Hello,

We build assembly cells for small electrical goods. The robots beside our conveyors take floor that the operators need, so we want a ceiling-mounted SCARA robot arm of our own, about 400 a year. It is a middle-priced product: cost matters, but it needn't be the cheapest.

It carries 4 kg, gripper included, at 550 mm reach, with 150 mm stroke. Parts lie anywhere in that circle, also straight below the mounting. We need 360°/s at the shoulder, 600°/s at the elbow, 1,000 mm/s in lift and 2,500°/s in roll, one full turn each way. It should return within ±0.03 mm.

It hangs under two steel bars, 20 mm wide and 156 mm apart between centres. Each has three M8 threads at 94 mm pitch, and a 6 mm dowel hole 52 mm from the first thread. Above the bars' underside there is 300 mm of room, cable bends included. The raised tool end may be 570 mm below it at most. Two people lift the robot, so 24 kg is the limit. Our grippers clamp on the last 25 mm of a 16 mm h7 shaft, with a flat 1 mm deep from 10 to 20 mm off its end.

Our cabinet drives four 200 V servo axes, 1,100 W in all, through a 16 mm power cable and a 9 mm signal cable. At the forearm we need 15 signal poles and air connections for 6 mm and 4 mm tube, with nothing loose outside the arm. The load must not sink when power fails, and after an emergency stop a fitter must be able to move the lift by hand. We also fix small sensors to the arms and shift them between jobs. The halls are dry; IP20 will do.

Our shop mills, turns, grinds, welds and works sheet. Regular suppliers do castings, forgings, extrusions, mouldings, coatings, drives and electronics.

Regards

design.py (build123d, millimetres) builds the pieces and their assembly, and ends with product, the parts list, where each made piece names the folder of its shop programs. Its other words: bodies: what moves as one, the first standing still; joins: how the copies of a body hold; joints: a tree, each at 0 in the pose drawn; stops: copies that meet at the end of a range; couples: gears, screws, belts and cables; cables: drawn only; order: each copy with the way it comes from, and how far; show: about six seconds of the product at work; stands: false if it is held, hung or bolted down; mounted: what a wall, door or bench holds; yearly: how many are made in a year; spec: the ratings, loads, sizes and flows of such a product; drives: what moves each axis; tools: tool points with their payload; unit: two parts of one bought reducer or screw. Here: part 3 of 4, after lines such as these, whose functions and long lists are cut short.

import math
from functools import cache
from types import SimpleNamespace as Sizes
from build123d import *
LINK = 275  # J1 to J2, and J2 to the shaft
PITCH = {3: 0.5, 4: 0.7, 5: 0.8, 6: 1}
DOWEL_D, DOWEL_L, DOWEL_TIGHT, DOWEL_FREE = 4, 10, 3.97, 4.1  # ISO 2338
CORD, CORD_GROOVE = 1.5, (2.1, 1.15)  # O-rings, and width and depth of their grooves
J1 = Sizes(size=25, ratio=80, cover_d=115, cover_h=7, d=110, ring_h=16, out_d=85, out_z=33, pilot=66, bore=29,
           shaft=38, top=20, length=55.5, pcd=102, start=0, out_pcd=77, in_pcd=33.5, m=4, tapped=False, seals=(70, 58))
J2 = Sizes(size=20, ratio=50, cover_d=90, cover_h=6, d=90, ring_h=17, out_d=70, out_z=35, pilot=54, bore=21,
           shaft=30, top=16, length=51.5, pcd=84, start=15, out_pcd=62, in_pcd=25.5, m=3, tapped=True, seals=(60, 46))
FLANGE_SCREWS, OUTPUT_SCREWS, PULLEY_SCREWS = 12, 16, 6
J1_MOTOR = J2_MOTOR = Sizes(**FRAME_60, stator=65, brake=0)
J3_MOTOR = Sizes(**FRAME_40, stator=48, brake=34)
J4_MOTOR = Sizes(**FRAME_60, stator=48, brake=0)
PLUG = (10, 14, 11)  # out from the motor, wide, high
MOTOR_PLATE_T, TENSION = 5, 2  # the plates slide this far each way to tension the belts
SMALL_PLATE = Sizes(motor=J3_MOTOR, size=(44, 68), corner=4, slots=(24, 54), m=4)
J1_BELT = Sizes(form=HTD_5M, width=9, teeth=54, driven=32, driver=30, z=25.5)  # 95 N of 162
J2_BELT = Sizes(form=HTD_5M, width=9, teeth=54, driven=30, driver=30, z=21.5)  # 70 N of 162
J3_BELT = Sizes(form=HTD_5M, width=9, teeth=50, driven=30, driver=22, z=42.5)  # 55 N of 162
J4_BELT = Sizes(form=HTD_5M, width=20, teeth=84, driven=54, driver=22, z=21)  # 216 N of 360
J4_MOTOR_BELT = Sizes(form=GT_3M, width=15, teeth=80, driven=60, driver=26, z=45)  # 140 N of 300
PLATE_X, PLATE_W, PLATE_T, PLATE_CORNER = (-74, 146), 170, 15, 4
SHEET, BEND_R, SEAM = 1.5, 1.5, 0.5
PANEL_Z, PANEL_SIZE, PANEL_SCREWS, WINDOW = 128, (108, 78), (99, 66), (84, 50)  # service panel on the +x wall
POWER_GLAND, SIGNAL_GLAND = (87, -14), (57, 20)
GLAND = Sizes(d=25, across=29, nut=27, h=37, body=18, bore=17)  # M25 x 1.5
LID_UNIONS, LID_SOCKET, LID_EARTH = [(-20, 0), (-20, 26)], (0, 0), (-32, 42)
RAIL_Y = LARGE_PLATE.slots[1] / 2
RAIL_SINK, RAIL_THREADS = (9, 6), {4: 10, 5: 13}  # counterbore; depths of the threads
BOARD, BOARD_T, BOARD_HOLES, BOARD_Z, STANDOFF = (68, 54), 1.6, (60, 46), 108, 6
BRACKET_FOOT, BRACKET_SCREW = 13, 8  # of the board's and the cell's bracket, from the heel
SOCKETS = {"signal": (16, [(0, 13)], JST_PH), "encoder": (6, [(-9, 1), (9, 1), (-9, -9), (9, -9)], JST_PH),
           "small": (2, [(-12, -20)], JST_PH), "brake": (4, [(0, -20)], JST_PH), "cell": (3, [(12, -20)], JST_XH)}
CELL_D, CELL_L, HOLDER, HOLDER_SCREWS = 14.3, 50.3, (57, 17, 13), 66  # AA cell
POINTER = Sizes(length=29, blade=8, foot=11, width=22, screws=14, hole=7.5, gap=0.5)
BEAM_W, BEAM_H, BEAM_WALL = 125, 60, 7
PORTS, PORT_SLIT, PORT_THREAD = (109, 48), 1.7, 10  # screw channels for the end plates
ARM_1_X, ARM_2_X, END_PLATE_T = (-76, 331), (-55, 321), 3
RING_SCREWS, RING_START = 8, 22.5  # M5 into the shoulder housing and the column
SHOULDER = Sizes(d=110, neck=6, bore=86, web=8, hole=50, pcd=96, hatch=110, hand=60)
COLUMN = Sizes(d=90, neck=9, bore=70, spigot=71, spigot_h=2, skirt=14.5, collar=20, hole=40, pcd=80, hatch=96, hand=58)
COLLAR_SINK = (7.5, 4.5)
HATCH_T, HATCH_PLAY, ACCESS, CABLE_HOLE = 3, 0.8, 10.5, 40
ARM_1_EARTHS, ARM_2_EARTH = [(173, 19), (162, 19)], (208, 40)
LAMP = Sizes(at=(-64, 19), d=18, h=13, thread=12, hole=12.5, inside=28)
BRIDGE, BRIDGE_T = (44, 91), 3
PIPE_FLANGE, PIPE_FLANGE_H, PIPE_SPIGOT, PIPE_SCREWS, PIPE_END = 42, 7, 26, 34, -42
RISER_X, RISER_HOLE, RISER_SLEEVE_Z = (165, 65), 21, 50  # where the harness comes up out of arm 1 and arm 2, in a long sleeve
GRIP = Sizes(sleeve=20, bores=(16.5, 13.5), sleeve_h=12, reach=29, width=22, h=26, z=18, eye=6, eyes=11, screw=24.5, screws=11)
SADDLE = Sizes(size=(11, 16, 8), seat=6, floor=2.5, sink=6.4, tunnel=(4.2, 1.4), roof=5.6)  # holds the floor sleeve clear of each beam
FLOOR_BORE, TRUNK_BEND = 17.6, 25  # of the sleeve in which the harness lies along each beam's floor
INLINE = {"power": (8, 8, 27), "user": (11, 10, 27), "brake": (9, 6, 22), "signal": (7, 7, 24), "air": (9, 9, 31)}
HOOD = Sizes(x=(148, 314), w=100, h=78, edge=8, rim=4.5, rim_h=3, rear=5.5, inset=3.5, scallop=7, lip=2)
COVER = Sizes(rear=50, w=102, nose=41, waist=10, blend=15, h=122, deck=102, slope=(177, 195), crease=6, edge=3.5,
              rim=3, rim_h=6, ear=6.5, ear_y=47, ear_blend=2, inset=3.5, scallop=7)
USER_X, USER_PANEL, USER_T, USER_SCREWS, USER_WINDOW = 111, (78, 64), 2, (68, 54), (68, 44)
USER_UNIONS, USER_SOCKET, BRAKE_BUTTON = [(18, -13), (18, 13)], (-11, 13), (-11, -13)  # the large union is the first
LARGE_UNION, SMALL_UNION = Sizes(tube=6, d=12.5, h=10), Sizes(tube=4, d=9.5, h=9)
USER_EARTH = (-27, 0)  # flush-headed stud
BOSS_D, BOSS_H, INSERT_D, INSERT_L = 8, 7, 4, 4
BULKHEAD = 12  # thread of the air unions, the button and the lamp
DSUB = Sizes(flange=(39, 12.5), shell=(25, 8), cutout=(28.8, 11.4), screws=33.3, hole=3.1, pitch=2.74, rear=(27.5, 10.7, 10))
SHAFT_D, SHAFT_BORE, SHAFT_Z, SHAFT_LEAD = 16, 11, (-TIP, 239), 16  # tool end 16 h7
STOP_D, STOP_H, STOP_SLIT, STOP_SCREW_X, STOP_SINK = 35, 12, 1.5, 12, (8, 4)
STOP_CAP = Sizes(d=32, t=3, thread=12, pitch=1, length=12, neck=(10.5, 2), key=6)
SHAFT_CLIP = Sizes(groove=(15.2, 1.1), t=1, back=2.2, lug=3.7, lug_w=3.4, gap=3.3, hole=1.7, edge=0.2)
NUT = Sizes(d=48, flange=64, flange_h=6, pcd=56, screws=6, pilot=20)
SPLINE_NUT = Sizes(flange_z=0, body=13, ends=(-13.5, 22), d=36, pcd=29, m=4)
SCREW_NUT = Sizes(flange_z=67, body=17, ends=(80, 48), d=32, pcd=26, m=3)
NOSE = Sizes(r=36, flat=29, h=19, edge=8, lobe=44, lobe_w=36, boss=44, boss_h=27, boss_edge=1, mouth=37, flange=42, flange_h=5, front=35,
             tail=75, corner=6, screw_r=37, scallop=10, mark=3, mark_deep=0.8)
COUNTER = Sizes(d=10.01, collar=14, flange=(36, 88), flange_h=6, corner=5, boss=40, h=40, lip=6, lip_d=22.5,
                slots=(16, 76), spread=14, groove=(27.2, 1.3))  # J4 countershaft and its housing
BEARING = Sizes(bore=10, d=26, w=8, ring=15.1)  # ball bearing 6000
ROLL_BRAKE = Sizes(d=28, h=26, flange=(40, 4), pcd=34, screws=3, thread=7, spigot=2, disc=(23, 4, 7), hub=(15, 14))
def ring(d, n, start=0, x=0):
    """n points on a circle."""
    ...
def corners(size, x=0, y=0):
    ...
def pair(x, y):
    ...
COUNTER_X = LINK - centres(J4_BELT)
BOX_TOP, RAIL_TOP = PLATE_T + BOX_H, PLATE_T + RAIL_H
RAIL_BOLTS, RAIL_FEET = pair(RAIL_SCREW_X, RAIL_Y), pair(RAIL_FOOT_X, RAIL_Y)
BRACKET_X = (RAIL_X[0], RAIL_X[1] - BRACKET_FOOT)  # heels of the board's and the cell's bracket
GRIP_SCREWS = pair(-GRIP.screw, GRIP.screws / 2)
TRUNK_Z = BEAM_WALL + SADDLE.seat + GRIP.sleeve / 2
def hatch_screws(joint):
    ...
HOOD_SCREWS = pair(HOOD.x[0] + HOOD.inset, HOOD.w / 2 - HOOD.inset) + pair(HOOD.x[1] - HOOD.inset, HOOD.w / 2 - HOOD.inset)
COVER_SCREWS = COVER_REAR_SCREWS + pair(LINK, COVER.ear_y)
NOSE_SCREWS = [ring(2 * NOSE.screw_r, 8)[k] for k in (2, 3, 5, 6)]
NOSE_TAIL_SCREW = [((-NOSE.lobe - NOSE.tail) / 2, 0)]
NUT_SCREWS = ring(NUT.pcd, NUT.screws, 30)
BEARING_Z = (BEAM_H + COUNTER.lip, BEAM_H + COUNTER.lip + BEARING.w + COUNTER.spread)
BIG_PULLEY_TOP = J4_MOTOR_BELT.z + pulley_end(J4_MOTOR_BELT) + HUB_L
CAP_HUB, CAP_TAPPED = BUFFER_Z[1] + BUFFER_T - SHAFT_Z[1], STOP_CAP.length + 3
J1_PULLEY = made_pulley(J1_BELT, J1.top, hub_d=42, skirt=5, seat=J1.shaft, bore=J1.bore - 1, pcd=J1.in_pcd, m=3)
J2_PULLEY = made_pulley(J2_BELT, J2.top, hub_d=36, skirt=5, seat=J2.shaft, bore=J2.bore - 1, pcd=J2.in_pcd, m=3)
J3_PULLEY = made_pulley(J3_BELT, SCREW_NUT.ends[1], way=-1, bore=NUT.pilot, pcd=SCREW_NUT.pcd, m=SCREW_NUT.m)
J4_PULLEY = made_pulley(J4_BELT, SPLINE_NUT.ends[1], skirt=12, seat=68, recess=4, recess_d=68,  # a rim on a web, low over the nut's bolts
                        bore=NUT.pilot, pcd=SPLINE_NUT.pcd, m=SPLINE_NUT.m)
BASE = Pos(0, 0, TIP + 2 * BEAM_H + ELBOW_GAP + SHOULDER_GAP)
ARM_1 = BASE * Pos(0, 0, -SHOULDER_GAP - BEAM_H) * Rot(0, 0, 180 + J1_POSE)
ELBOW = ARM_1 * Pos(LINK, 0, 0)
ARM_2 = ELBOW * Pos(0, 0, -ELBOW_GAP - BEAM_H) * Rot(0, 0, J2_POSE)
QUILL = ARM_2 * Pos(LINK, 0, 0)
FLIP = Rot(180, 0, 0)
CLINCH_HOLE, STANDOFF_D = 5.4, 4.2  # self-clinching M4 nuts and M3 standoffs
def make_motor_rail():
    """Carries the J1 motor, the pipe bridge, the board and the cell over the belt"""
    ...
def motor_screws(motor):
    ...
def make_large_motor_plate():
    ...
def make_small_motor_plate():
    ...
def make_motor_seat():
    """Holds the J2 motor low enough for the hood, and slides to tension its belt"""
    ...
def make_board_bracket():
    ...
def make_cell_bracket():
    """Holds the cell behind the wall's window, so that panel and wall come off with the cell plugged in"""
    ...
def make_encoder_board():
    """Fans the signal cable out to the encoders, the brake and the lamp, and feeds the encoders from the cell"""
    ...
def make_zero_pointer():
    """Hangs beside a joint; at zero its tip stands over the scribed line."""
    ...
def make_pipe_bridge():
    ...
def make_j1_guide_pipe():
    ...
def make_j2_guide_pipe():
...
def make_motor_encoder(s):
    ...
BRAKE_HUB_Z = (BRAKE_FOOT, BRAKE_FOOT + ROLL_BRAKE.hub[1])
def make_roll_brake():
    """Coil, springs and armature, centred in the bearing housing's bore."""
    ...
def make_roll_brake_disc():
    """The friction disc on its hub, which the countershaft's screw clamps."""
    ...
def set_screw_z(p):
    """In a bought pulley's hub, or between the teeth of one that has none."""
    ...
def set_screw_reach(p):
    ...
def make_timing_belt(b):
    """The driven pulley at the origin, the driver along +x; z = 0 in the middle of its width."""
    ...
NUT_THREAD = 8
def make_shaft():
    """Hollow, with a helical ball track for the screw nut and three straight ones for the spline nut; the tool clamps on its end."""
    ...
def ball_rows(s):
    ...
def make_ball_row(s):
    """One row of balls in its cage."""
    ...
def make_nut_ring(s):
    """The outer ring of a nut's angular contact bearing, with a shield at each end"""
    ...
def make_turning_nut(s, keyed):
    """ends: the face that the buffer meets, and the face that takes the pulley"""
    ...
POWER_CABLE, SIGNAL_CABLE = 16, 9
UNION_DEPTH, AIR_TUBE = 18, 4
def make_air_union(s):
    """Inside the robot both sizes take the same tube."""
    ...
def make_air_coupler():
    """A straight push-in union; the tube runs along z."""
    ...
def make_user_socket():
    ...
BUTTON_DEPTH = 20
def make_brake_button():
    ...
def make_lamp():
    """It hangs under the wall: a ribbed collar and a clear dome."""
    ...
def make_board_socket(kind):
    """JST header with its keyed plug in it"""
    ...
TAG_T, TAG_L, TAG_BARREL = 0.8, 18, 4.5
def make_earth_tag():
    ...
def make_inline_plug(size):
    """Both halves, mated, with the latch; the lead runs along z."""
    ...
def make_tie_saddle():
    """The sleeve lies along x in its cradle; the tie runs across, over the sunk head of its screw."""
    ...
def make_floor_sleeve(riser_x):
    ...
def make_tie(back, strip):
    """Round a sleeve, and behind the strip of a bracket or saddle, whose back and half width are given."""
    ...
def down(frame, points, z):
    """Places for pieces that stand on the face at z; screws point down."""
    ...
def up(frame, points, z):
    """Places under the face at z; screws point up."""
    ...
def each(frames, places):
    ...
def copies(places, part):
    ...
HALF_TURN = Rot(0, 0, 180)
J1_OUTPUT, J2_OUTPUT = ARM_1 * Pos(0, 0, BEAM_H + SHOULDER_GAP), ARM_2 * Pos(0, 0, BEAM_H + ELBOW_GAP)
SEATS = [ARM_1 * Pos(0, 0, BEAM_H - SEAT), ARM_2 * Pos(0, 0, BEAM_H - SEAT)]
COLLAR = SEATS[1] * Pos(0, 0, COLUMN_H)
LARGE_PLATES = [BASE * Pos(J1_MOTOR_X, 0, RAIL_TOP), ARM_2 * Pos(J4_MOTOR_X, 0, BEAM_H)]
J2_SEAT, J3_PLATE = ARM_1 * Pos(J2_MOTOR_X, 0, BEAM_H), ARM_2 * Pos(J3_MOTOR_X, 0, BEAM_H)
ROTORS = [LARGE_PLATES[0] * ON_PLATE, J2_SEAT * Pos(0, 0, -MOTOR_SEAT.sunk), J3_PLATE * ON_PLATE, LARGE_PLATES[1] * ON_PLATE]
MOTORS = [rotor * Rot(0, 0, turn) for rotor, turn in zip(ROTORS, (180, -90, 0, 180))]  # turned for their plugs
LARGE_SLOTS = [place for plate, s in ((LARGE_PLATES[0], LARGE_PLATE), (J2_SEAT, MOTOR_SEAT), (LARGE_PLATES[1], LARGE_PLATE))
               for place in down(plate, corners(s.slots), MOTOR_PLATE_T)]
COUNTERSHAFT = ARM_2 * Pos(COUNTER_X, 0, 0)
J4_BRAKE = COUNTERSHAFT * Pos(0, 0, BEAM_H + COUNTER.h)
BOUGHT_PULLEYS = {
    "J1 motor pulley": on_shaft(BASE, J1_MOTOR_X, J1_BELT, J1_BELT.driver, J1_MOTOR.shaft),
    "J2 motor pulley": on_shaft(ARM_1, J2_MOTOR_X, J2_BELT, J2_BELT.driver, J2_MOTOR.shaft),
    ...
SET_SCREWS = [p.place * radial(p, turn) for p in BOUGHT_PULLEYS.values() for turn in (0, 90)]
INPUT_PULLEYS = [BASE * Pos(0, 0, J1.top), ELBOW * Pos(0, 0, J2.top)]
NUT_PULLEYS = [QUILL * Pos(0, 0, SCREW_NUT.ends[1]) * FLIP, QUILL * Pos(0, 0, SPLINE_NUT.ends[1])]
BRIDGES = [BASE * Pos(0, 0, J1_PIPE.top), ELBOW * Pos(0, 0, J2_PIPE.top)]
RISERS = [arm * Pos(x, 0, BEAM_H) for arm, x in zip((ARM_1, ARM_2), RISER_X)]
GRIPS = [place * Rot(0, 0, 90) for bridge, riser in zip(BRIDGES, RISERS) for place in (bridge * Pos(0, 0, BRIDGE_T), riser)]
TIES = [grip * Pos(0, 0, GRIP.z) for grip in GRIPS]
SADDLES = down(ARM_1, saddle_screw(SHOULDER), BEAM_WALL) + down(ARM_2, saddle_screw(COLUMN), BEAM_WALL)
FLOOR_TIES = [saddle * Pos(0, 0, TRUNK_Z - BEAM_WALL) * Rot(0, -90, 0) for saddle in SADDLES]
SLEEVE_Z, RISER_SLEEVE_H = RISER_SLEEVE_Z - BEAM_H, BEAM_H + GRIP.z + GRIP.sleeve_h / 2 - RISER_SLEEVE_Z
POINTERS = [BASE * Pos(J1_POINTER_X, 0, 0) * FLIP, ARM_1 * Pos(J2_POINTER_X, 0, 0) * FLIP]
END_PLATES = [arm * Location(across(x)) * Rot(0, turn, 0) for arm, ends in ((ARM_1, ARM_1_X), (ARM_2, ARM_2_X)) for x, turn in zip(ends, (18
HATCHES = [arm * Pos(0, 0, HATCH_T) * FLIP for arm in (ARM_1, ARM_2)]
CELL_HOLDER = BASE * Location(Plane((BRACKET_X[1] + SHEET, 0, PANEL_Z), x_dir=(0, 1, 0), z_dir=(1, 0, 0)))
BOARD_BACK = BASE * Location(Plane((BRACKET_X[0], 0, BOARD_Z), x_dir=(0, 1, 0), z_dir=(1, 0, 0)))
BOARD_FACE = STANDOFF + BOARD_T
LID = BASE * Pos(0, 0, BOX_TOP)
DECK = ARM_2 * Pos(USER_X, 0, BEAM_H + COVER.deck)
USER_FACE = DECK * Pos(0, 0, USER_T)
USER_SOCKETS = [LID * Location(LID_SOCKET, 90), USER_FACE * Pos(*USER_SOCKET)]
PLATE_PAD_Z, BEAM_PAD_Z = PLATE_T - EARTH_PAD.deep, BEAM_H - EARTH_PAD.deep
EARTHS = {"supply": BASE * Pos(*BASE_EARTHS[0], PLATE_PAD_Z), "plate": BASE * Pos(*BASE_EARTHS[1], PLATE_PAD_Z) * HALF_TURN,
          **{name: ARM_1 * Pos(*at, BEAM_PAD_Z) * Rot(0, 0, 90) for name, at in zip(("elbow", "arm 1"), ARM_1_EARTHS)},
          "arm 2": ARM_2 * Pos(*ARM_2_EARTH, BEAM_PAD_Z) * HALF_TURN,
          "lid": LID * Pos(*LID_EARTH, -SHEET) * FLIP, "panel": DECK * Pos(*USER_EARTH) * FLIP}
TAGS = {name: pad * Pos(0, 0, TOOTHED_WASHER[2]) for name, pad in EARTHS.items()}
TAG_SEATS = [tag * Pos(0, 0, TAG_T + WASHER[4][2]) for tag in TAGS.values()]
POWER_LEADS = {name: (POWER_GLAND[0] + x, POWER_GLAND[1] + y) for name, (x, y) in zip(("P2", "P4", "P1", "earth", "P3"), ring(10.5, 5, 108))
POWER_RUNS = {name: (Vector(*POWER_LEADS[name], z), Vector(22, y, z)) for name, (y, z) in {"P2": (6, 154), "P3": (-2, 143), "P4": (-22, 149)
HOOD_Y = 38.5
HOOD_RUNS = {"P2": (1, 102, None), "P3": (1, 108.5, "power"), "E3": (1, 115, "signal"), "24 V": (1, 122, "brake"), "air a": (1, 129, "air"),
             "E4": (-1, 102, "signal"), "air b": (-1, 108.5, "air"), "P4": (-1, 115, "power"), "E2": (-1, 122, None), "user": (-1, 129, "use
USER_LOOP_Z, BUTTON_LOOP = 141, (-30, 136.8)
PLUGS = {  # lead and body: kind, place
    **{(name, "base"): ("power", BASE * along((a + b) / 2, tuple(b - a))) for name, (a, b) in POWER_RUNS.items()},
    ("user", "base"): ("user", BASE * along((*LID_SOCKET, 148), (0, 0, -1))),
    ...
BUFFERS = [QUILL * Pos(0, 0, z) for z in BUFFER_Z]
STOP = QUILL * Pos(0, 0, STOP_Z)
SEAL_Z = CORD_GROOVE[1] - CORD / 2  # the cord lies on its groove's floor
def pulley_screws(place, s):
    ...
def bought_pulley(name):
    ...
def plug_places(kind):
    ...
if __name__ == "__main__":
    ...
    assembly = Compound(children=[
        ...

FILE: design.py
        *copies(up(LID, [POWER_GLAND, SIGNAL_GLAND], -SHEET), make_nut(GLAND.d)),  # Gland nut
        *copies(down(BASE, pair(0, RAIL_Y), PLATE_T), make_motor_rail()),  # Motor rail
        *copies(down(BASE, RAIL_BOLTS, RAIL_TOP - RAIL_SINK[1]), make_cap_screw(5, 30)),  # Rail screw
        *copies(up(BASE, RAIL_FEET, RAIL_SINK[1]), make_cap_screw(5, 20)),  # Rail foot screw
        BASE * Pos(BRACKET_X[0], 0, RAIL_TOP) * make_board_bracket(),  # Board bracket-1
        *copies(down(BASE, pair(BRACKET_X[0] + BRACKET_SCREW, RAIL_Y), RAIL_TOP + SHEET), make_cap_screw(4, 10)),  # Board bracket screw
        BASE * Pos(BRACKET_X[1], 0, RAIL_TOP) * make_cell_bracket(),  # Cell bracket-1
        *copies(down(BASE, pair(BRACKET_X[1] + BRACKET_SCREW, RAIL_Y), RAIL_TOP + SHEET), make_cap_screw(4, 10)),  # Cell bracket screw
        *copies(down(BOARD_BACK, corners(BOARD_HOLES), 0), make_ring(3, STANDOFF_D, STANDOFF)),  # Board standoff
        BOARD_BACK * Pos(0, 0, STANDOFF) * make_encoder_board(),  # Encoder board-1
        *copies(down(BOARD_BACK, corners(BOARD_HOLES), BOARD_FACE), make_button_screw(3, 6)),  # Board screw
        *copies(down(BOARD_BACK, SOCKETS["signal"][1], BOARD_FACE), make_board_socket("signal")),  # Signal socket
        *copies(down(BOARD_BACK, SOCKETS["encoder"][1], BOARD_FACE), make_board_socket("encoder")),  # Encoder socket
        *copies(down(BOARD_BACK, SOCKETS["small"][1], BOARD_FACE), make_board_socket("small")),  # Small socket
        *copies(down(BOARD_BACK, SOCKETS["brake"][1], BOARD_FACE), make_board_socket("brake")),  # Brake socket
        *copies(down(BOARD_BACK, SOCKETS["cell"][1], BOARD_FACE), make_board_socket("cell")),  # Cell socket
        # J1
        BASE * make_reducer_cover(J1),  # J1 reducer cover-1
        BASE * make_reducer_flexspline(J1),  # J1 flexspline-1
        J1_OUTPUT * make_reducer_output(J1),  # J1 circular spline-1
        BASE * make_wave_generator(J1),  # J1 wave generator-1
        BASE * Pos(0, 0, -SEAL_Z) * make_o_ring(J1.seals[0]),  # J1 upper O-ring-1
        BASE * Pos(0, 0, SEAL_Z - J1.out_z) * make_o_ring(J1.seals[1]),  # J1 lower O-ring-1
        *copies(up(BASE, ring(J1.pcd, FLANGE_SCREWS), -J1.cover_h - J1.ring_h), make_cap_screw(4, 35)),  # J1 flange screw
        INPUT_PULLEYS[0] * make_j1_input_pulley(),  # J1 input pulley-1
        *copies(pulley_screws(INPUT_PULLEYS[0], J1_PULLEY), make_cap_screw(3, 16)),  # J1 pulley screw
        MOTORS[0] * make_motor_stator(J1_MOTOR),  # J1 stator-1
        MOTORS[0] * make_motor_encoder(J1_MOTOR),  # J1 encoder-1
        ROTORS[0] * make_motor_rotor(J1_MOTOR),  # J1 rotor-1
        bought_pulley("J1 motor pulley"),  # J1 motor pulley-1
        BASE * Pos(0, 0, J1_BELT.z) * make_timing_belt(J1_BELT),  # J1 belt-1
        BRIDGES[0] * make_j1_guide_pipe(),  # J1 guide pipe-1
        # arm 1
        SEATS[0] * make_shoulder_housing(),  # Shoulder housing-1
        *copies(up(J1_OUTPUT, ring(J1.out_pcd, OUTPUT_SCREWS), -J1.out_z - SHOULDER.web), make_cap_screw(4, 16)),  # J1 output screw
        ARM_1 * make_arm_1_beam(),  # Arm 1 beam-1
        *copies(up(ARM_1, ring(SHOULDER.pcd, RING_SCREWS, RING_START), OVER[0]), make_washer_screw(5, 16)),  # Arm 1 screw
        HATCHES[0] * make_shoulder_hatch(),  # Shoulder hatch-1
        ARM_1 * Pos(0, 0, BEAM_H) * make_motor_hood(),  # Motor hood-1
        *copies(down(ARM_1, HOOD_SCREWS, BEAM_H + HOOD.rim_h), make_ring(*WASHER[4])),  # Hood washer
        *copies(down(ARM_1, HOOD_SCREWS, BEAM_H + HOOD.rim_h + WASHER[4][2]), make_cap_screw(4, 10)),  # Hood screw
        ARM_1 * Pos(*LAMP.at) * make_lamp(),  # Drive lamp-1
        ARM_1 * Pos(*LAMP.at, BEAM_WALL) * make_nut(BULKHEAD),  # Lamp nut-1
        # J2
        ELBOW * make_reducer_cover(J2),  # J2 reducer cover-1
        ELBOW * make_reducer_flexspline(J2),  # J2 flexspline-1
        J2_OUTPUT * make_reducer_output(J2),  # J2 circular spline-1
        ELBOW * make_wave_generator(J2),  # J2 wave generator-1
        ELBOW * Pos(0, 0, -SEAL_Z) * make_o_ring(J2.seals[0]),  # J2 upper O-ring-1
        ELBOW * Pos(0, 0, SEAL_Z - J2.out_z) * make_o_ring(J2.seals[1]),  # J2 lower O-ring-1
        *copies(down(ARM_1, J2_FLANGE_SCREWS, BEAM_WALL), make_washer_screw(3, 20)),  # J2 flange screw
        INPUT_PULLEYS[1] * make_j2_input_pulley(),  # J2 input pulley-1
        *copies(pulley_screws(INPUT_PULLEYS[1], J2_PULLEY), make_cap_screw(3, 16)),  # J2 pulley screw
        J2_SEAT * make_motor_seat(),  # Motor seat-1
        *copies(down(ROTORS[1], motor_screws(J2_MOTOR), J2_MOTOR.flange), make_cap_screw(5, 16)),  # J2 motor screw
        MOTORS[1] * make_motor_stator(J2_MOTOR),  # J2 stator-1
        MOTORS[1] * make_motor_encoder(J2_MOTOR),  # J2 encoder-1
        ROTORS[1] * make_motor_rotor(J2_MOTOR),  # J2 rotor-1
        bought_pulley("J2 motor pulley"),  # J2 motor pulley-1
        ELBOW * Pos(0, 0, J2_BELT.z) * HALF_TURN * make_timing_belt(J2_BELT),  # J2 belt-1
        BRIDGES[1] * make_j2_guide_pipe(),  # J2 guide pipe-1
        # column and arm 2
        COLLAR * make_elbow_collar(),  # Elbow collar-1
        *copies(up(COLLAR, ring(J2.out_pcd, OUTPUT_SCREWS), -COLUMN.skirt), make_cap_screw(3, 40)),  # J2 output screw
        *copies(down(COLLAR, ring(COLUMN.pcd, RING_SCREWS, RING_START), COLUMN.collar - COLLAR_SINK[1]), make_cap_screw(4, 25)),  # Collar screw
        SEATS[1] * make_column(),  # Column-1
        ARM_2 * make_arm_2_beam(),  # Arm 2 beam-1
        *copies(up(ARM_2, ring(COLUMN.pcd, RING_SCREWS, RING_START), OVER[0]), make_washer_screw(5, 16)),  # Arm 2 screw
        HATCHES[1] * make_elbow_hatch(),  # Elbow hatch-1
        ARM_2 * Pos(0, 0, BEAM_H) * make_arm_2_cover(),  # Arm 2 cover-1
        *copies(down(ARM_2, COVER_SCREWS, BEAM_H + COVER.rim_h), make_ring(*WASHER[4])),  # Cover washer
        *copies(down(ARM_2, COVER_SCREWS, BEAM_H + COVER.rim_h + WASHER[4][2]), make_cap_screw(4, 12)),  # Cover screw
        *copies(down(DECK, corners(USER_SCREWS), 0), make_ring(3, INSERT_D, INSERT_L, -INSERT_L)),  # Cover insert
        DECK * make_user_panel(),  # User panel-1
        *copies(down(USER_FACE, corners(USER_SCREWS), 0), make_button_screw(3, 6)),  # User panel screw
        USER_FACE * Pos(*BRAKE_BUTTON) * make_brake_button(),  # Brake button-1
        # J3
        QUILL * make_shaft(),  # Shaft-1
        QUILL * make_turning_nut(SCREW_NUT, keyed=False),  # Screw nut-1
        QUILL * make_nut_ring(SCREW_NUT),  # Screw nut ring-1
        *copies([QUILL * Pos(*p) for p in ball_rows(SCREW_NUT)], make_ball_row(SCREW_NUT)),  # Screw nut ball row
        QUILL * Pos(0, 0, BEAM_H) * make_nut_seat(),  # Nut seat-1
        *copies(down(QUILL, NUT_SCREWS, SCREW_NUT.flange_z + NUT.flange_h), make_cap_screw(4, 20)),  # Screw nut bolt
        NUT_PULLEYS[0] * make_screw_nut_pulley(),  # Screw nut pulley-1
        *copies(pulley_screws(NUT_PULLEYS[0], J3_PULLEY), make_cap_screw(3, 16)),  # J3 pulley screw
        MOTORS[2] * make_motor_stator(J3_MOTOR),  # J3 stator-1
        MOTORS[2] * make_motor_brake(J3_MOTOR),  # J3 brake-1
        MOTORS[2] * make_motor_encoder(J3_MOTOR),  # J3 encoder-1
        ROTORS[2] * make_motor_rotor(J3_MOTOR),  # J3 rotor-1
        bought_pulley("J3 motor pulley"),  # J3 motor pulley-1
        QUILL * Pos(0, 0, J3_BELT.z) * HALF_TURN * make_timing_belt(J3_BELT),  # J3 belt-1
        STOP * make_stop_collar(),  # Stop collar-1
        STOP * Pos(STOP_SCREW_X, STOP_SINK[1], STOP_H / 2) * Rot(-90, 0, 0) * make_cap_screw(4, 14),  # Clamp screw-1
        STOP * Pos(0, 0, -SHAFT_CLIP.t) * make_shaft_circlip(),  # Shaft circlip-1
        QUILL * Pos(0, 0, SHAFT_Z[1]) * make_stop_cap(),  # Stop cap-1
        *copies(BUFFERS, make_buffer()),  # Buffer
        # J4
        QUILL * make_turning_nut(SPLINE_NUT, keyed=True),  # Spline nut-1
        QUILL * make_nut_ring(SPLINE_NUT),  # Spline nut ring-1
        *copies([QUILL * Pos(*p) for p in ball_rows(SPLINE_NUT)], make_ball_row(SPLINE_NUT)),  # Spline nut ball row
        *copies(down(QUILL, NUT_SCREWS, NUT.flange_h), make_cap_screw(4, 12)),  # Spline nut bolt
        QUILL * make_nut_housing(),  # Nut housing-1
        *copies(up(QUILL, NOSE_SCREWS + NOSE_TAIL_SCREW, -NOSE.flange_h), make_cap_screw(4, 12)),  # Nut housing screw
        NUT_PULLEYS[1] * make_spline_nut_pulley(),  # Spline nut pulley-1
        *copies(pulley_screws(NUT_PULLEYS[1], J4_PULLEY), make_cap_screw(4, 12)),  # J4 pulley screw
        QUILL * Pos(0, 0, J4_BELT.z) * HALF_TURN * make_timing_belt(J4_BELT),  # J4 output belt-1
        COUNTERSHAFT * make_countershaft(),  # Countershaft-1
        bought_pulley("Countershaft wheel"),  # Countershaft wheel-1
        bought_pulley("Countershaft pinion"),  # Countershaft pinion-1
        COUNTERSHAFT * Pos(0, 0, BIG_PULLEY_TOP) * make_pulley_spacer(),  # Pulley spacer-1
        COUNTERSHAFT * Pos(0, 0, BEARING_Z[0] + BEARING.w) * make_inner_spacer(),  # Inner spacer-1
        COUNTERSHAFT * Pos(0, 0, BEARING_Z[0] + BEARING.w) * make_outer_spacer(),  # Outer spacer-1
        *copies([COUNTERSHAFT * Pos(0, 0, z) for z in BEARING_Z], make_ring(BEARING.bore, BEARING.ring, BEARING.w)),  # Bearing inner ring
        *copies([COUNTERSHAFT * Pos(0, 0, z) for z in BEARING_Z], make_ring(BEARING.ring + RUN, BEARING.d, BEARING.w)),  # Bearing outer ring
        COUNTERSHAFT * Pos(0, 0, BEAM_H + CLIP_Z) * make_circlip(),  # Circlip-1
        COUNTERSHAFT * Pos(0, 0, BEAM_H + CLIP_Z) * make_ring(*LARGE_WASHER),  # Countershaft washer-1
        J4_BRAKE * make_roll_brake(),  # J4 brake-1
        J4_BRAKE * make_roll_brake_disc(),  # J4 brake disc-1
        *copies(down(J4_BRAKE, ring(ROLL_BRAKE.pcd, ROLL_BRAKE.screws), ROLL_BRAKE.flange[1]), make_cap_screw(3, 10)),  # J4 brake screw
        J4_BRAKE * Pos(0, 0, BRAKE_HUB_Z[1]) * make_cap_screw(5, 25),  # Countershaft screw-1
        COUNTERSHAFT * Pos(0, 0, BEAM_H) * make_bearing_housing(),  # Bearing housing-1
        *copies(down(COUNTERSHAFT, corners(COUNTER.slots), BEAM_H + COUNTER.flange_h), make_ring(*WASHER[4])),  # Bearing housing washer
        *copies(down(COUNTERSHAFT, corners(COUNTER.slots), BEAM_H + COUNTER.flange_h + WASHER[4][2]), make_cap_screw(4, 14)),  # Bearing housing screw
        MOTORS[3] * make_motor_stator(J4_MOTOR),  # J4 stator-1
        MOTORS[3] * make_motor_encoder(J4_MOTOR),  # J4 encoder-1
        ROTORS[3] * make_motor_rotor(J4_MOTOR),  # J4 rotor-1
        bought_pulley("J4 motor pulley"),  # J4 motor pulley-1
        COUNTERSHAFT * Pos(0, 0, J4_MOTOR_BELT.z) * HALF_TURN * make_timing_belt(J4_MOTOR_BELT),  # J4 motor belt-1
        # pieces that the joints share, from the base outward
        *copies(LARGE_PLATES, make_large_motor_plate()),  # Large motor plate

        *copies(each(ROTORS[::3], lambda f: down(f, motor_screws(J1_MOTOR), J1_MOTOR.flange)), make_cap_screw(5, 12)),  # Large motor screw
        *copies(LARGE_SLOTS, make_ring(*WASHER[5])),  # Large plate washer
        *copies([slot * Pos(0, 0, WASHER[5][2]) for slot in LARGE_SLOTS], make_cap_screw(5, 12)),  # Large plate screw
        J3_PLATE * make_small_motor_plate(),  # Small motor plate-1
        *copies(down(ROTORS[2], motor_screws(J3_MOTOR), J3_MOTOR.flange), make_cap_screw(4, 10)),  # Small motor screw
        *copies(down(ROTORS[2], corners(SMALL_PLATE.slots), 0), make_ring(*WASHER[4])),  # Small plate washer
        *copies(down(ROTORS[2], corners(SMALL_PLATE.slots), WASHER[4][2]), make_cap_screw(4, 12)),  # Small plate screw
        *copies(SET_SCREWS, make_set_screw()),  # Set screw
        *copies([seat * Pos(joint.pcd / 2, 0, DOWEL_DEPTH - 1 - DOWEL_L) for seat, joint in zip(SEATS, (SHOULDER, COLUMN))], make_dowel()),  # Dowel
        *copies(BRIDGES, make_pipe_bridge()),  # Pipe bridge
        *copies(each(BRIDGES, lambda f: down(f, pair(0, RAIL_Y), BRIDGE_T)), make_cap_screw(4, 10)),  # Bridge screw
        *copies(each(BRIDGES, lambda f: down(f, ring(PIPE_SCREWS, 2), BRIDGE_T)), make_button_screw(3, 10)),  # Pipe screw
        *copies(GRIPS, make_grip_bracket()),  # Grip bracket
        *copies(each(GRIPS, lambda f: down(f, GRIP_SCREWS, SHEET)), make_button_screw(3, 6)),  # Grip screw
        TIES[0] * make_ring(GRIP.bores[0], GRIP.sleeve, GRIP.sleeve_h, -GRIP.sleeve_h / 2),  # J1 harness sleeve-1
        RISERS[0] * make_ring(GRIP.bores[0], GRIP.sleeve, RISER_SLEEVE_H, SLEEVE_Z),  # J1 riser sleeve-1
        TIES[2] * make_ring(GRIP.bores[1], GRIP.sleeve, GRIP.sleeve_h, -GRIP.sleeve_h / 2),  # J2 harness sleeve-1
        RISERS[1] * make_ring(GRIP.bores[1], GRIP.sleeve, RISER_SLEEVE_H, SLEEVE_Z),  # J2 riser sleeve-1
        *copies(TIES, make_tie(GRIP_HEEL + SHEET, (GRIP.eyes - GRIP.eye) / 2 + 0.7)),  # Harness tie
        *copies(SADDLES, make_tie_saddle()),  # Tie saddle
        *copies([saddle * Pos(0, 0, SADDLE.floor) for saddle in SADDLES], make_button_screw(3, 6)),  # Saddle screw
        ARM_1 * Pos(0, 0, TRUNK_Z) * make_floor_sleeve(RISER_X[0]),  # J1 floor sleeve-1
        ARM_2 * Pos(0, 0, TRUNK_Z) * make_floor_sleeve(RISER_X[1]),  # J2 floor sleeve-1
        *copies(FLOOR_TIES, make_tie(GRIP_HEEL + SADDLE.seat - SADDLE.roof, SADDLE.size[1] / 2)),  # Floor tie
        *copies(POINTERS, make_zero_pointer()),  # Zero pointer
        *copies(each(POINTERS, lambda f: down(f, pair(POINTER.hole, POINTER.screws / 2), SHEET)), make_button_screw(3, 6)),  # Pointer screw
        *copies(END_PLATES, make_end_plate()),  # End plate
        *copies(each(END_PLATES, lambda f: down(f, corners(PORTS), END_PLATE_T)), make_button_screw(4, 10)),  # End plate screw
        *copies(down(HATCHES[0], hatch_screws(SHOULDER), HATCH_T) + down(HATCHES[1], hatch_screws(COLUMN), HATCH_T), make_countersunk_screw(8)),  # Hatch screw
        *copies([LID * Pos(*LID_UNIONS[0]), USER_FACE * Pos(*USER_UNIONS[0])], make_air_union(LARGE_UNION)),  # Large air union
        *copies([LID * Pos(*LID_UNIONS[1]), USER_FACE * Pos(*USER_UNIONS[1])], make_air_union(SMALL_UNION)),  # Air union
        *copies(up(LID, LID_UNIONS, -SHEET) + up(DECK, USER_UNIONS + [BRAKE_BUTTON], 0), make_nut(BULKHEAD)),  # Bulkhead nut
        *copies(USER_SOCKETS, make_user_socket()),  # User socket
        *copies(each(USER_SOCKETS, lambda f: down(f, ring(DSUB.screws, 2), 1)), make_jack_post()),  # Socket screw
        *copies(up(USER_SOCKETS[0], ring(DSUB.screws, 2), -SHEET) + up(USER_SOCKETS[1], ring(DSUB.screws, 2), -USER_T), make_jack_nut()),  # Socket nut
        *copies(plug_places("power"), make_inline_plug(INLINE["power"])),  # Power plug
        *copies(plug_places("user"), make_inline_plug(INLINE["user"])),  # User plug
        *copies(plug_places("signal"), make_inline_plug(INLINE["signal"])),  # Signal plug
        *copies(plug_places("brake"), make_inline_plug(INLINE["brake"])),  # Brake plug
        *copies(plug_places("air"), make_air_coupler()),  # Air coupler
        *copies(EARTHS.values(), make_ring(*TOOTHED_WASHER)),  # Earth washer
        *copies(TAGS.values(), make_earth_tag()),  # Earth tag
        *copies([tag * Pos(0, 0, TAG_T) for tag in TAGS.values()], make_ring(*WASHER[4])),  # Tag washer
        *copies(TAG_SEATS[:5], make_cap_screw(4, 8)),  # Earth screw
        LID * Pos(*LID_EARTH) * make_cap_screw(4, 8),  # Lid earth screw-1
        USER_FACE * Pos(*USER_EARTH) * FLIP * make_stud(4, 8),  # Panel earth stud-1
        *copies(TAG_SEATS[5:], make_nut(4)),  # Earth nut
    ])


# ================================================================ harness
# The leads through the joints have no jackets: they are loose, greased ETFE cores of fine strands in an open braid
POWER, SIGNAL, USER, AIR, EARTH = "orange rubber", "black rubber", "grey rubber", "blue plastic", "green rubber"
LEADS = {"power": (POWER_CABLE, POWER), "signal": (SIGNAL_CABLE, SIGNAL),  # diameter, finish; these two are screened, and end in the base
         "P1": (5, POWER), "P2": (4.2, POWER),  # 4 cores of 0.75 mm2, each 1.55 across
         "P3": (3.5, POWER), "P4": (3.5, POWER),  # 4 cores of 0.3 mm2, each 1.25 across
         **{f"E{axis}": (3.5, SIGNAL) for axis in (1, 2, 3, 4)},  # a screened pair 2 across, and 3 cores of 0.85
         "24 V": (3, SIGNAL), "brake": (2.2, SIGNAL), "button": (2.2, SIGNAL),  # 4 cores of 0.9, 2 of 0.9, and 4 of 0.75
         "lamp": (2, SIGNAL), "cell": (2, "red rubber"), "user": (4, USER),  # 2, 2 and 15 cores of 0.75
         "air a": (AIR_TUBE, AIR), "air b": (AIR_TUBE, AIR), "earth": (2, EARTH)}  # polyurethane; 1 mm2


def lead(name, *legs):
    """A cable along its corners; a leg is (body, frame, points). A corner is rounded to the radius that follows its point,
    or else to a little over three diameters."""
    d, finish = LEADS[name]
    spots = [(body, (frame * Pos(*p[:3])).position, max(p[3:], default=3.2 * d)) for body, frame, points in legs for p in points]
    ways = [(b[1] - a[1]).normalized() for a, b in zip(spots, spots[1:])]
    through = [(*spots[0][:2], ways[0])]
    for (body, corner, radius), come, go in zip(spots[1:], ways, ways[1:]):
        cut = radius * math.tan(math.radians(come.get_angle(go)) / 2)
        through += [(body, corner - come * cut, come), (body, corner + go * cut, go)] if cut > 0.1 else [(body, corner, go)]
    through.append((*spots[-1][:2], ways[-1]))
    return {"d": d, "finish": finish, "through": [[body, [round(v, 2) for v in p], [round(v, 3) for v in way]] for body, p, way in through]}


FRAMES = {"base": BASE, "arm 1": ARM_1, "arm 2": ARM_2}


def on(body, *points):
    return body, FRAMES[body], points


def at(body, place, *point):
    """A leg that is one point of a place."""
    return body, place, [point]


def lanes(*names):
    """Leads side by side round the user lead, the first on +x."""
    sizes = [LEADS[name][0] for name in names]
    radius = Vector(1.03 * sum(sizes) / (2 * math.pi), 0)
    turns = [360 * (sum(sizes[:k]) + (d - sizes[0]) / 2) / sum(sizes) for k, d in enumerate(sizes)]
    return {name: tuple(radius.rotate(Axis.Z, turn))[:2] for name, turn in zip(names, turns)} | {"user": (0, 0)}


# The bundle is 16.2 across in the 22 bore of J1, and 13.3 in the 15.5 bore of J2. It is threaded with bare contacts; the plugs' housings
# click on afterwards. Between its two grips it is free to twist for 390 mm in J1 and 436 mm in J2, with 30 mm of slack in its bends.
# In the beams it lies loose in a floor sleeve, whose saddle holds it 6 clear of the floor and of the hand hole's edge.
# 200 degrees of twist use 0.6 mm of that, shear a core's insulation by 0.7 % and its strands by 0.04 %, and coil it to a radius of 2 m.
J1_LANES = lanes("P3", "P2", "earth", "air a", "E3", "24 V", "lamp", "E2", "E4", "air b", "P4")
J2_LANES = lanes("button", "brake", "P3", "earth", "E3", "air a", "air b", "P4", "E4")
BELLY, BELLY_BEND, J1_BELLY, J2_BELLY = 1.7, 35, (79, 57), (150, 75)


def through_joint(lane, upper, lower, z, belly):
    """From height z over a joint, down its pipe, and bellied out below that; upper and lower are (body, frame), belly its top and bottom."""
    (x, y), (body, frame) = lane, lower
    u, v, _ = (frame.inverse() * upper[1] * Pos(x, y)).position
    return [(*upper, [(x, y, z), (x, y, PIPE_END - 8, BELLY_BEND)]),
            (body, frame, [(BELLY * (x + u), BELLY * (y + v), belly[0], BELLY_BEND), (x, y, belly[1], BELLY_BEND)])]


def trunk(lane, body, riser_x, z):
    """Along the beam's floor, and up through the riser to height z."""
    (x, y), low = lane, TRUNK_Z + lane[0]
    return on(body, (x, y, low, TRUNK_BEND - x), (riser_x - x, y, low, TRUNK_BEND - x), (riser_x - x, y, z))


def down_j1(name, z):
    return through_joint(J1_LANES[name], ("base", BASE), ("arm 1", ARM_1), z, J1_BELLY)


def to_hood(name, z):
    """From height z in the base to the lead's run beside the J2 motor."""
    side, height, _ = HOOD_RUNS[name]
    return [*down_j1(name, z), trunk(J1_LANES[name], "arm 1", RISER_X[0], height), on("arm 1", (RISER_X[0] - J1_LANES[name][0], side * HOOD_Y, height))]


def down_j2(name, z, top):
    return [*through_joint(J2_LANES[name], ("arm 1", ELBOW), ("arm 2", ARM_2), z, J2_BELLY), trunk(J2_LANES[name], "arm 2", RISER_X[1], top)]


def to_cover(name, y, top, run=None, lift=0):
    """From a plug under the hood, through J2, and out to the side y at the height top under the cover."""
    (side, z, _), x = HOOD_RUNS[run or name], J2_LANES[name][0]
    return [plugged(run or name, "arm 1", 1, lift), on("arm 1", (LINK + x, side * HOOD_Y, z + lift)), *down_j2(name, z + lift, top),
            on("arm 2", (RISER_X[1] - x, y, top))]


def plugged(name, body, end, lift=0):
    """One end of an in-line plug pair."""
    kind, place = PLUGS[name, body]
    return at(body, place, 0, lift, end * INLINE[kind][2] / 2)


SERVOS = {1: (J1_MOTOR, "base"), 2: (J2_MOTOR, "arm 1"), 3: (J3_MOTOR, "arm 2"), 4: (J4_MOTOR, "arm 2")}


def motor_plug(axis, part, side, run=0):
    """Into one side of a motor's plug, along a straight run."""
    s, body = SERVOS[axis]
    return body, MOTORS[axis - 1], [(side * (PLUG[1] / 2 + k), (s.side + PLUG[0]) / 2, plug_height(s, part)) for k in ((run, 0) if run else (0,))]


def plug_z(axis, part):
    return BEAM_H + MOTOR_PLATE_T + plug_height(SERVOS[axis][0], part)


def from_gland(name, *points):
    return on("base", (*POWER_LEADS[name], JACKET_END), *points)


def from_power_plug(name, z):
    return [plugged(name, "base", 1), on("base", tuple(POWER_RUNS[name][1])), *to_hood(name, z)]


def from_board(kind, k, shift=0):
    x, y = SOCKETS[kind][1][k]
    return at("base", BOARD_BACK, x + shift, y, BOARD_FACE + SOCKETS[kind][2].h)


def socket_z(kind, k):
    return BOARD_Z + SOCKETS[kind][1][k][1]


def at_tag(name, body):
    return at(body, TAGS[name], TAG_L, 0, TAG_BARREL / 2)


def air_line(name, k):
    """From a union in the lid to its coupler, and on round a loop to the union in the user panel."""
    (x, y), side = USER_UNIONS[k], math.copysign(LOOP_Y, USER_UNIONS[k][1])
    return [lead(name, at("base", LID, *LID_UNIONS[k], -UNION_DEPTH), on("base", (*LID_UNIONS[k], 152), (-12, AIR_BESIDE_BOARD[k], 130)),
                 *to_hood(name, 112), plugged(name, "arm 1", -1)),
            lead(name, *to_cover(name, side, AIR_LOOP[1]), on("arm 2", (AIR_LOOP[0], side, AIR_LOOP[1]), (AIR_LOOP[0], y, AIR_LOOP[1]), (USER_X + x, y, AIR_LOOP[1])),
                 at("arm 2", USER_FACE, x, y, -UNION_DEPTH))]


JACKET_END, WIRE_Z, SIDE_Y = BOX_TOP - 10, TOOTHED_WASHER[2] + TAG_BARREL / 2, (J4_MOTOR.side + PLUG[0]) / 2
PLATE_WIRE_Z, BEAM_WIRE_Z, PANEL_WIRE_Z = PLATE_PAD_Z + WIRE_Z, BEAM_PAD_Z + WIRE_Z, BEAM_H + COVER.deck - WIRE_Z
# Each lead to the user panel lies in a loop: the panel lifts 80 mm out of its window, is unplugged, and leaves the cover free
LOOP_Y, AIR_LOOP, EARTH_Z = 40, (160, 133), 95
LAMP_DROP, LAMP_Z = (-10, 9), LAMP.inside - 4  # where the lamp's lead leaves the bundle and hangs beside the floor sleeve
AIR_BESIDE_BOARD = (-12, 3)  # where the air lines pass the signal cable's plug

# Supply, all from the controller cabinet, which also holds the fuses, the four servo drivers and the two-channel stop circuit
# (it takes the torque off all drivers, shorts the windings and drops both brakes):
#   200 V AC     three phases and earth from each driver: power cable, then leads P1 to P4, which hold no other core;
#                peak 8.4 A on 0.75 mm2 (J1, J2), 4.8 A (J4) and 3.3 A (J3) on 0.3 mm2
#   24 V DC      signal cable to the board. The brake output (0.5 A) goes through a blocking diode and one pair of the 24 V lead to the
#                J3 brake, and on from its plug to the J4 brake.
#                The stop contacts break both poles of the brakes' line, and have no diode across them: the coils' current
#                dies in the board's two-way 30 V suppressor, to 15 % in 0.44 L/R. The lead's other pair takes the steady 24 V and 0 V,
#                which no stop contact breaks, to the release button. Its two contacts put them on the ends of both coils, through
#                two cores that share the brake lead's crimps in the plug under the hood, so it frees the shaft after a stop too.
#                Lamp output 20 mA, returning on the steady 0 V
#   5 V DC       encoders, 4 x 0.1 A, signal cable, through the board's fuse and leads E1 to E4; their RS-485 pairs go to each
#                driver's feedback input
#   3.6 V        lithium cell behind the service panel, through the board's diode and resistor to the encoders, 0.1 mA
#   earth        power cable to the plate; from the plate to the lid, and to arm 1, arm 2 and the user panel, each on a bare pad.
#                Box wall, service panel, end plates and hatches are earthed by their screws, on masked seats
#   screens      those of both cabinet cables end all round in the gland nuts' brushes, on the masked lid; those of the
#                encoder pairs on the board's chassis net, which one of its screws bonds to the base
CABLES = [
    # power cable; motors J1 to J4
    lead("power", on("base", (*POWER_GLAND, BOX_TOP + GLAND.h), (*POWER_GLAND, JACKET_END))),
    lead("P1", from_gland("P1", (*POWER_LEADS["P1"], 155), (84, -SIDE_Y, 135)), motor_plug(1, "power", -1, 19.5)),
    *[lead(name, from_gland(name, tuple(start)), plugged(name, "base", -1)) for name, (start, _) in POWER_RUNS.items()],
    lead("P2", *from_power_plug("P2", 112), motor_plug(2, "power", -1, HOOD_Y - PLUG[1] / 2)),
    *[lead(name, *from_power_plug(name, 112), plugged(name, "arm 1", -1)) for name in ("P3", "P4")],
    lead("P3", *to_cover("P3", SIDE_Y, plug_z(3, "power")), on("arm 2", (150, SIDE_Y, plug_z(3, "power"))), motor_plug(3, "power", -1, 15)),
    lead("P4", *to_cover("P4", -SIDE_Y, plug_z(4, "power")), motor_plug(4, "power", 1)),
    # signal cable to the board; encoders J1 to J4
    lead("signal", on("base", (*SIGNAL_GLAND, BOX_TOP + GLAND.h), (*SIGNAL_GLAND, 141), (13, 18, 141), (-5, 14, socket_z("signal", 0))),
         from_board("signal", 0, 14)),
    lead("E1", from_board("encoder", 0, -4), on("base", (-8, -18, socket_z("encoder", 0))), motor_plug(1, "encoder", 1, 25)),
    lead("E2", from_board("encoder", 3, -4), *to_hood("E2", socket_z("encoder", 3)), motor_plug(2, "encoder", 1, HOOD_Y - PLUG[1] / 2)),
    *[lead(name, from_board("encoder", k), *to_hood(name, socket_z("encoder", k)), plugged(name, "arm 1", -1)) for name, k in (("E3", 1), ("E4", 2))],
    lead("E3", *to_cover("E3", SIDE_Y, 117), on("arm 2", (165, SIDE_Y, 117)), motor_plug(3, "encoder", -1, 12)),
    lead("E4", *to_cover("E4", -SIDE_Y, plug_z(4, "encoder")), motor_plug(4, "encoder", 1)),
    # brake and its release button, lamp, backup cell
    lead("24 V", from_board("brake", 0), *to_hood("24 V", socket_z("brake", 0)), plugged("24 V", "arm 1", -1)),
    lead("brake", *to_cover("brake", SIDE_Y, 110, "24 V", -1.2), on("arm 2", (172, SIDE_Y, 110)), motor_plug(3, "brake", -1, 9)),
    lead("brake", at("arm 2", MOTORS[2], -PLUG[1] / 2, 22.4, plug_height(J3_MOTOR, "brake")),
         on("arm 2", (187, 22.4, plug_z(3, "brake")), (187, 0, 115), (COUNTER_X + ROLL_BRAKE.d / 2, 0, 115))),
    lead("button", *to_cover("button", -LOOP_Y + 6, 151, "24 V", 1.2), on("arm 2", (150, -LOOP_Y + 6, 151), (150, *BUTTON_LOOP)), plugged("button", "arm 2", -1)),
    lead("button", plugged("button", "arm 2", 1), on("arm 2", (USER_X + BRAKE_BUTTON[0], *BUTTON_LOOP), (USER_X + BRAKE_BUTTON[0], BRAKE_BUTTON[1], BUTTON_LOOP[1])),
         at("arm 2", USER_FACE, *BRAKE_BUTTON, -BUTTON_DEPTH)),
    lead("lamp", from_board("small", 0), down_j1("lamp", socket_z("small", 0))[0],
         on("arm 1", (*LAMP_DROP, J1_BELLY[0]), (*LAMP_DROP, LAMP_Z), (-35, LAMP.at[1], LAMP_Z), (LAMP.at[0] + LAMP.thread / 2, LAMP.at[1], LAMP_Z))),
    lead("cell", from_board("cell", 0), on("base", (-5, 20, socket_z("cell", 0)), (24, 48, socket_z("cell", 0)), (100, 48, 100), (100, 48, PANEL_Z)),
         at("base", CELL_HOLDER, HOLDER[0] / 2, 0, HOLDER[2] / 2)),
    # the user's lead and air lines, from the lid to the panel on arm 2
    lead("user", at("base", USER_SOCKETS[0], 0, 0, -DSUB.rear[2]), plugged("user", "base", -1)),
    lead("user", plugged("user", "base", 1), *to_hood("user", 112), plugged("user", "arm 1", -1)),
    lead("user", *to_cover("user", LOOP_Y, USER_LOOP_Z), on("arm 2", (176, LOOP_Y, USER_LOOP_Z), (176, 0, USER_LOOP_Z)), plugged("user", "arm 2", -1)),
    lead("user", plugged("user", "arm 2", 1), on("arm 2", (120, 0, USER_LOOP_Z), (USER_X + USER_SOCKET[0], USER_SOCKET[1], USER_LOOP_Z)),
         at("arm 2", USER_SOCKETS[1], 0, 0, -DSUB.rear[2])),
    *air_line("air a", 1),
    *air_line("air b", 0),
    # earth
    lead("earth", from_gland("earth", (*POWER_LEADS["earth"], 160), (102, POWER_LEADS["earth"][1], 150), (102, 53, 150), (102, 53, PLATE_WIRE_Z)), at_tag("supply", "base")),
    lead("earth", at_tag("plate", "base"), on("base", (29, 54, PLATE_WIRE_Z), (29, 54, 120), (0, 45, 150), (0, 45, BOX_TOP - SHEET - WIRE_Z)), at_tag("lid", "base")),
    lead("earth", at_tag("plate", "base"), on("base", (33, 52, PLATE_WIRE_Z), (33, 52, 100)), *down_j1("earth", 100),
         trunk(J1_LANES["earth"], "arm 1", RISER_X[0], EARTH_Z), on("arm 1", (RISER_X[0], 44, EARTH_Z), (RISER_X[0], 44, BEAM_WIRE_Z)),
         at_tag("arm 1", "arm 1")),
    lead("earth", at_tag("elbow", "arm 1"), on("arm 1", (ARM_1_EARTHS[0][0], 44, BEAM_WIRE_Z), (ARM_1_EARTHS[0][0], 44, EARTH_Z), (LINK, LOOP_Y, EARTH_Z)),
         *down_j2("earth", EARTH_Z + 2, EARTH_Z), on("arm 2", (RISER_X[1], 39, EARTH_Z), (183, 39, EARTH_Z), (183, 39, BEAM_WIRE_Z)), at_tag("arm 2", "arm 2")),
    lead("earth", at_tag("arm 2", "arm 2"), on("arm 2", (184, 44, BEAM_WIRE_Z), (184, 44, 152), (184, 0, 152), (125, 0, 152), (115, 0, PANEL_WIRE_Z)),
         at_tag("panel", "arm 2")),
]


# ================================================================ product
def c(name, first=1, last=None):
    """Copies first to last of a piece."""
    return [f"{name}-{k}" for k in range(first, (last or first) + 1)]


def one(*names):
    return [f"{name}-1" for name in names]


def made(name, material, finish):
    return {name: {"folder": name.lower().replace(" ", "_"), "material": material, "finish": finish}}


def standard(size, *names, finish="stainless steel"):
    return {name: {"bought": size, "finish": finish} for name in names}


def unit(bought, material, finish, grams, **more):
    return {"bought": bought, "material": material, "finish": finish, "grams": grams, **more}


def threads(points, m, z0, z1, male=False, pitch=None):
    return [{"male": male, "d": m, "pitch": pitch or PITCH[m], "from": [x, y, z0], "to": [x, y, z1]} for x, y in points]


def reducer_pieces(axis, s, torque, grams):
    name = f"strain wave reducer, sealed hollow hat unit {s.size}, {s.ratio} to 1, {torque} N m, bore {s.bore}, crossed roller output"
    tapped = threads(ring(s.pcd, FLANGE_SCREWS, s.start), s.m, -s.cover_h, -s.cover_h - RING_TAPPED) if s.tapped else []
    return {f"{axis} reducer cover": unit(name, "aluminium", SATIN, grams[0]),
            f"{axis} flexspline": unit(name, "alloy steel", SATIN, grams[1], threads=tapped),
            f"{axis} circular spline": unit(name, "alloy steel", "bright steel", grams[2],
                                            threads=threads(ring(s.out_pcd, OUTPUT_SCREWS), s.m, -s.out_z, OUTPUT_THREAD - s.out_z)),
            f"{axis} wave generator": unit(name, "alloy steel", "bright steel", grams[3],
                                           threads=threads(ring(s.in_pcd, PULLEY_SCREWS), 3, s.top, s.top - INPUT_THREAD)),
            **standard(f"ORING {s.seals[0]}x{CORD}", f"{axis} upper O-ring", finish="black rubber"),
            **standard(f"ORING {s.seals[1]}x{CORD}", f"{axis} lower O-ring", finish="black rubber")}


def motor_pieces(axis, s, watts, torque, grams, option=""):
    name = f"AC servo motor {s.side} mm, 200 V {watts} W, {torque} N m, 6000 rpm, 17 bit absolute encoder{option}"
    pieces = {f"{axis} stator": unit(name, "steel", "black paint", grams[0]), f"{axis} rotor": unit(name, "steel", "bright steel", grams[1]),
              f"{axis} encoder": unit(name, "PBT", "dark grey plastic", grams[2])}
    return pieces | ({f"{axis} brake": unit(name, "steel", "grey steel", grams[3])} if s.brake else {})


def pulley_piece(name, grams):
    p = BOUGHT_PULLEYS[name]
    z, outer, inner = set_screw_z(p), set_screw_reach(p), p.bore / 2
    tapped = [{"male": False, "d": 4, "pitch": PITCH[4], "from": [i * outer, j * outer, z], "to": [i * inner, j * inner, z]} for i, j in ((1, 0), (0, 1))]
    bought = f"timing pulley {p.belt.form.name}, {p.teeth} teeth, {p.belt.width} mm belt, flanged, bore {p.bore:.0f} F7"
    return {name: unit(bought, "aluminium 6061", "aluminium", grams, threads=tapped)}


def belt_piece(name, b, grams):
    return {name: unit(f"timing belt {b.form.name}, {b.width} wide, endless, {b.teeth * b.form.pitch} long", "rubber", "black rubber", grams, flexible=True)}


def washer_screw_piece(m, length, grams, *names):
    _, d, t = WASHER[m]
    bought = f"socket cap screw M{m} x {length}, class 12.9, with a captive hardened washer {d} x {t}"
    return {name: unit(bought, "alloy steel", BLACK, grams, threads=threads([(0, 0)], m, 0, t - length, True)) for name in names}


def nut_threads(s):
    return threads(ring(s.pcd, PULLEY_SCREWS), s.m, s.ends[1], s.ends[1] + math.copysign(NUT_THREAD, s.ends[0] - s.ends[1]))


WHITE, WHITE_PLASTIC, SATIN = "#e4e5e7 paint", "#e4e5e7 plastic", "#d8d9dc paint"
AL, PROFILE, AL_SHEET, STEEL_SHEET = "aluminium 6061-T6", "aluminium 6063-T6", "aluminium 5052-H32", "steel DC01"
SCREW_SPLINE = f"ball screw spline {SHAFT_D} x {SHAFT_LEAD}, hollow shaft with its rotary ball screw nut"
ROTARY_SPLINE = f"rotary ball spline nut {SHAFT_D} in its angular contact ring"
BLACK = "blackened steel"

PIECES = {
    **made("Mounting plate", AL, WHITE), **made("Box wall", STEEL_SHEET, WHITE), **made("Box lid", STEEL_SHEET, WHITE),
    **made("Lid post", "free-cutting steel 11SMnPb30", "zinc steel"),
    **made("Service panel", STEEL_SHEET, WHITE), **made("Motor rail", AL, "aluminium"), **made("Board bracket", STEEL_SHEET, "zinc steel"),
    **made("Cell bracket", STEEL_SHEET, "zinc steel"), **made("Motor seat", AL, "aluminium"),
    **made("Encoder board", "FR4", "green"), **made("Zero pointer", STEEL_SHEET, WHITE),
    **made("Large motor plate", "mild steel S235", "zinc steel"), **made("Small motor plate", "mild steel S235", "zinc steel"),
    **made("Pipe bridge", STEEL_SHEET, "zinc steel"), **made("Grip bracket", STEEL_SHEET, "zinc steel"),
    **made("J1 guide pipe", "acetal (POM)", "white plastic"), **made("J2 guide pipe", "acetal (POM)", "white plastic"),
    **made("J1 input pulley", AL, "aluminium"), **made("J2 input pulley", AL, "aluminium"),
    **made("Screw nut pulley", AL, "aluminium"), **made("Spline nut pulley", AL, "aluminium"),
    **made("Shoulder housing", AL, SATIN), **made("Elbow collar", AL, SATIN), **made("Column", AL, SATIN),
    **made("Arm 1 beam", PROFILE, WHITE), **made("Arm 2 beam", PROFILE, WHITE), **made("End plate", AL_SHEET, WHITE),
    **made("Shoulder hatch", AL_SHEET, WHITE), **made("Elbow hatch", AL_SHEET, WHITE),
    **made("Motor hood", "PC-ABS V0", WHITE_PLASTIC), **made("Arm 2 cover", "PC-ABS V0", WHITE_PLASTIC), **made("User panel", AL_SHEET, WHITE),
    **made("Nut housing", AL, WHITE), **made("Nut seat", AL, "aluminium"), **made("Stop collar", "steel C45", "nickel"),
    **made("Stop cap", "steel C45", BLACK),
    **made("Buffer", "rigid PMI foam 110", "white plastic"), **made("Bearing housing", AL, "aluminium"), **made("Countershaft", "steel C45", BLACK),
    **made("Pulley spacer", AL, "aluminium"), **made("Inner spacer", AL, "aluminium"), **made("Outer spacer", AL, "aluminium"),
    # drives
    **reducer_pieces("J1", J1, 63, (205, 490, 590, 345)), **reducer_pieces("J2", J2, 25, (112, 355, 465, 232)),
    **motor_pieces("J1", J1_MOTOR, 400, 1.27, (800, 300, 80)), **motor_pieces("J2", J2_MOTOR, 400, 1.27, (800, 300, 80)),
    **motor_pieces("J3", J3_MOTOR, 100, 0.32, (270, 100, 40, 230), ", 24 V spring brake 0.32 N m"),
    **motor_pieces("J4", J4_MOTOR, 200, 0.64, (540, 220, 80), ", lip seal on the shaft"),
    **{name: unit("spring brake 24 V, 0.12 N m, with its disc on a hub", "steel", finish, grams)
       for name, finish, grams in (("J4 brake", "grey steel", 90), ("J4 brake disc", "bright steel", 20))},
    **pulley_piece("J1 motor pulley", 60), **pulley_piece("J2 motor pulley", 60), **pulley_piece("J3 motor pulley", 32),
    **pulley_piece("J4 motor pulley", 20), **pulley_piece("Countershaft wheel", 128), **pulley_piece("Countershaft pinion", 48),
    **belt_piece("J1 belt", J1_BELT, 10), **belt_piece("J2 belt", J2_BELT, 10), **belt_piece("J3 belt", J3_BELT, 9),
    **belt_piece("J4 output belt", J4_BELT, 30), **belt_piece("J4 motor belt", J4_MOTOR_BELT, 9),
    "Shaft": unit(SCREW_SPLINE, "bearing steel", "grey steel", 248,
                  threads=threads([(0, 0)], STOP_CAP.thread, SHAFT_Z[1], SHAFT_Z[1] - CAP_TAPPED, pitch=STOP_CAP.pitch)),
    "Screw nut": unit(SCREW_SPLINE, "bearing steel", "bright steel", 140, threads=nut_threads(SCREW_NUT)),
    "Screw nut ball row": unit(SCREW_SPLINE, "bearing steel", "bright steel", 5),
    "Screw nut ring": unit(SCREW_SPLINE, "bearing steel", "grey steel", 210),
    "Spline nut": unit(ROTARY_SPLINE, "bearing steel", "bright steel", 215, threads=nut_threads(SPLINE_NUT)),
    "Spline nut ball row": unit(ROTARY_SPLINE, "bearing steel", "bright steel", 5),
    "Spline nut ring": unit(ROTARY_SPLINE, "bearing steel", "grey steel", 150),
    **standard("BEARING 6000", "Bearing inner ring", "Bearing outer ring", finish="bright steel"),
    "Circlip": unit("bore circlip DIN 472 26 x 1.2, groove 27.2 x 1.3", "spring steel", BLACK, 1.6, flexible=True),
    "Shaft circlip": unit("shaft circlip DIN 471 16 x 1, groove 15.2 x 1.1", "spring steel", BLACK, 0.8, flexible=True),
    "Countershaft washer": unit("large washer ISO 7093 M5", "steel", "zinc steel", 1.5),
    # fittings and electrics
    **{name: unit(f"cable gland M25 x 1.5, nylon, {seal}", "PA6", WHITE_PLASTIC, 20, threads=threads([(0, 0)], GLAND.d, 0, -9, True, 1.5))
       for name, seal in (("Power gland", "for 11-17 mm"), ("Signal gland", "for 7-12 mm"))},
    "Gland nut": unit("EMC locknut M25 x 1.5 with a contact brush for the cable's screen", "brass", "nickel", 12,
                      threads=threads([(0, 0)], GLAND.d, 0, HEX_NUT[GLAND.d][1], pitch=1.5)),
    **{name: unit(f"push-in bulkhead union, {s.tube} to {AIR_TUBE} mm tube, M12 x 1, 10 bar", "brass", "nickel", grams,
                  threads=threads([(0, 0)], BULKHEAD, 0, -12, True, 1))
       for name, s, grams in (("Air union", SMALL_UNION, 14), ("Large air union", LARGE_UNION, 18))},
    "Air coupler": unit(f"push-in straight union, {AIR_TUBE} mm tube, 10 bar", "PBT", "black plastic", 3),
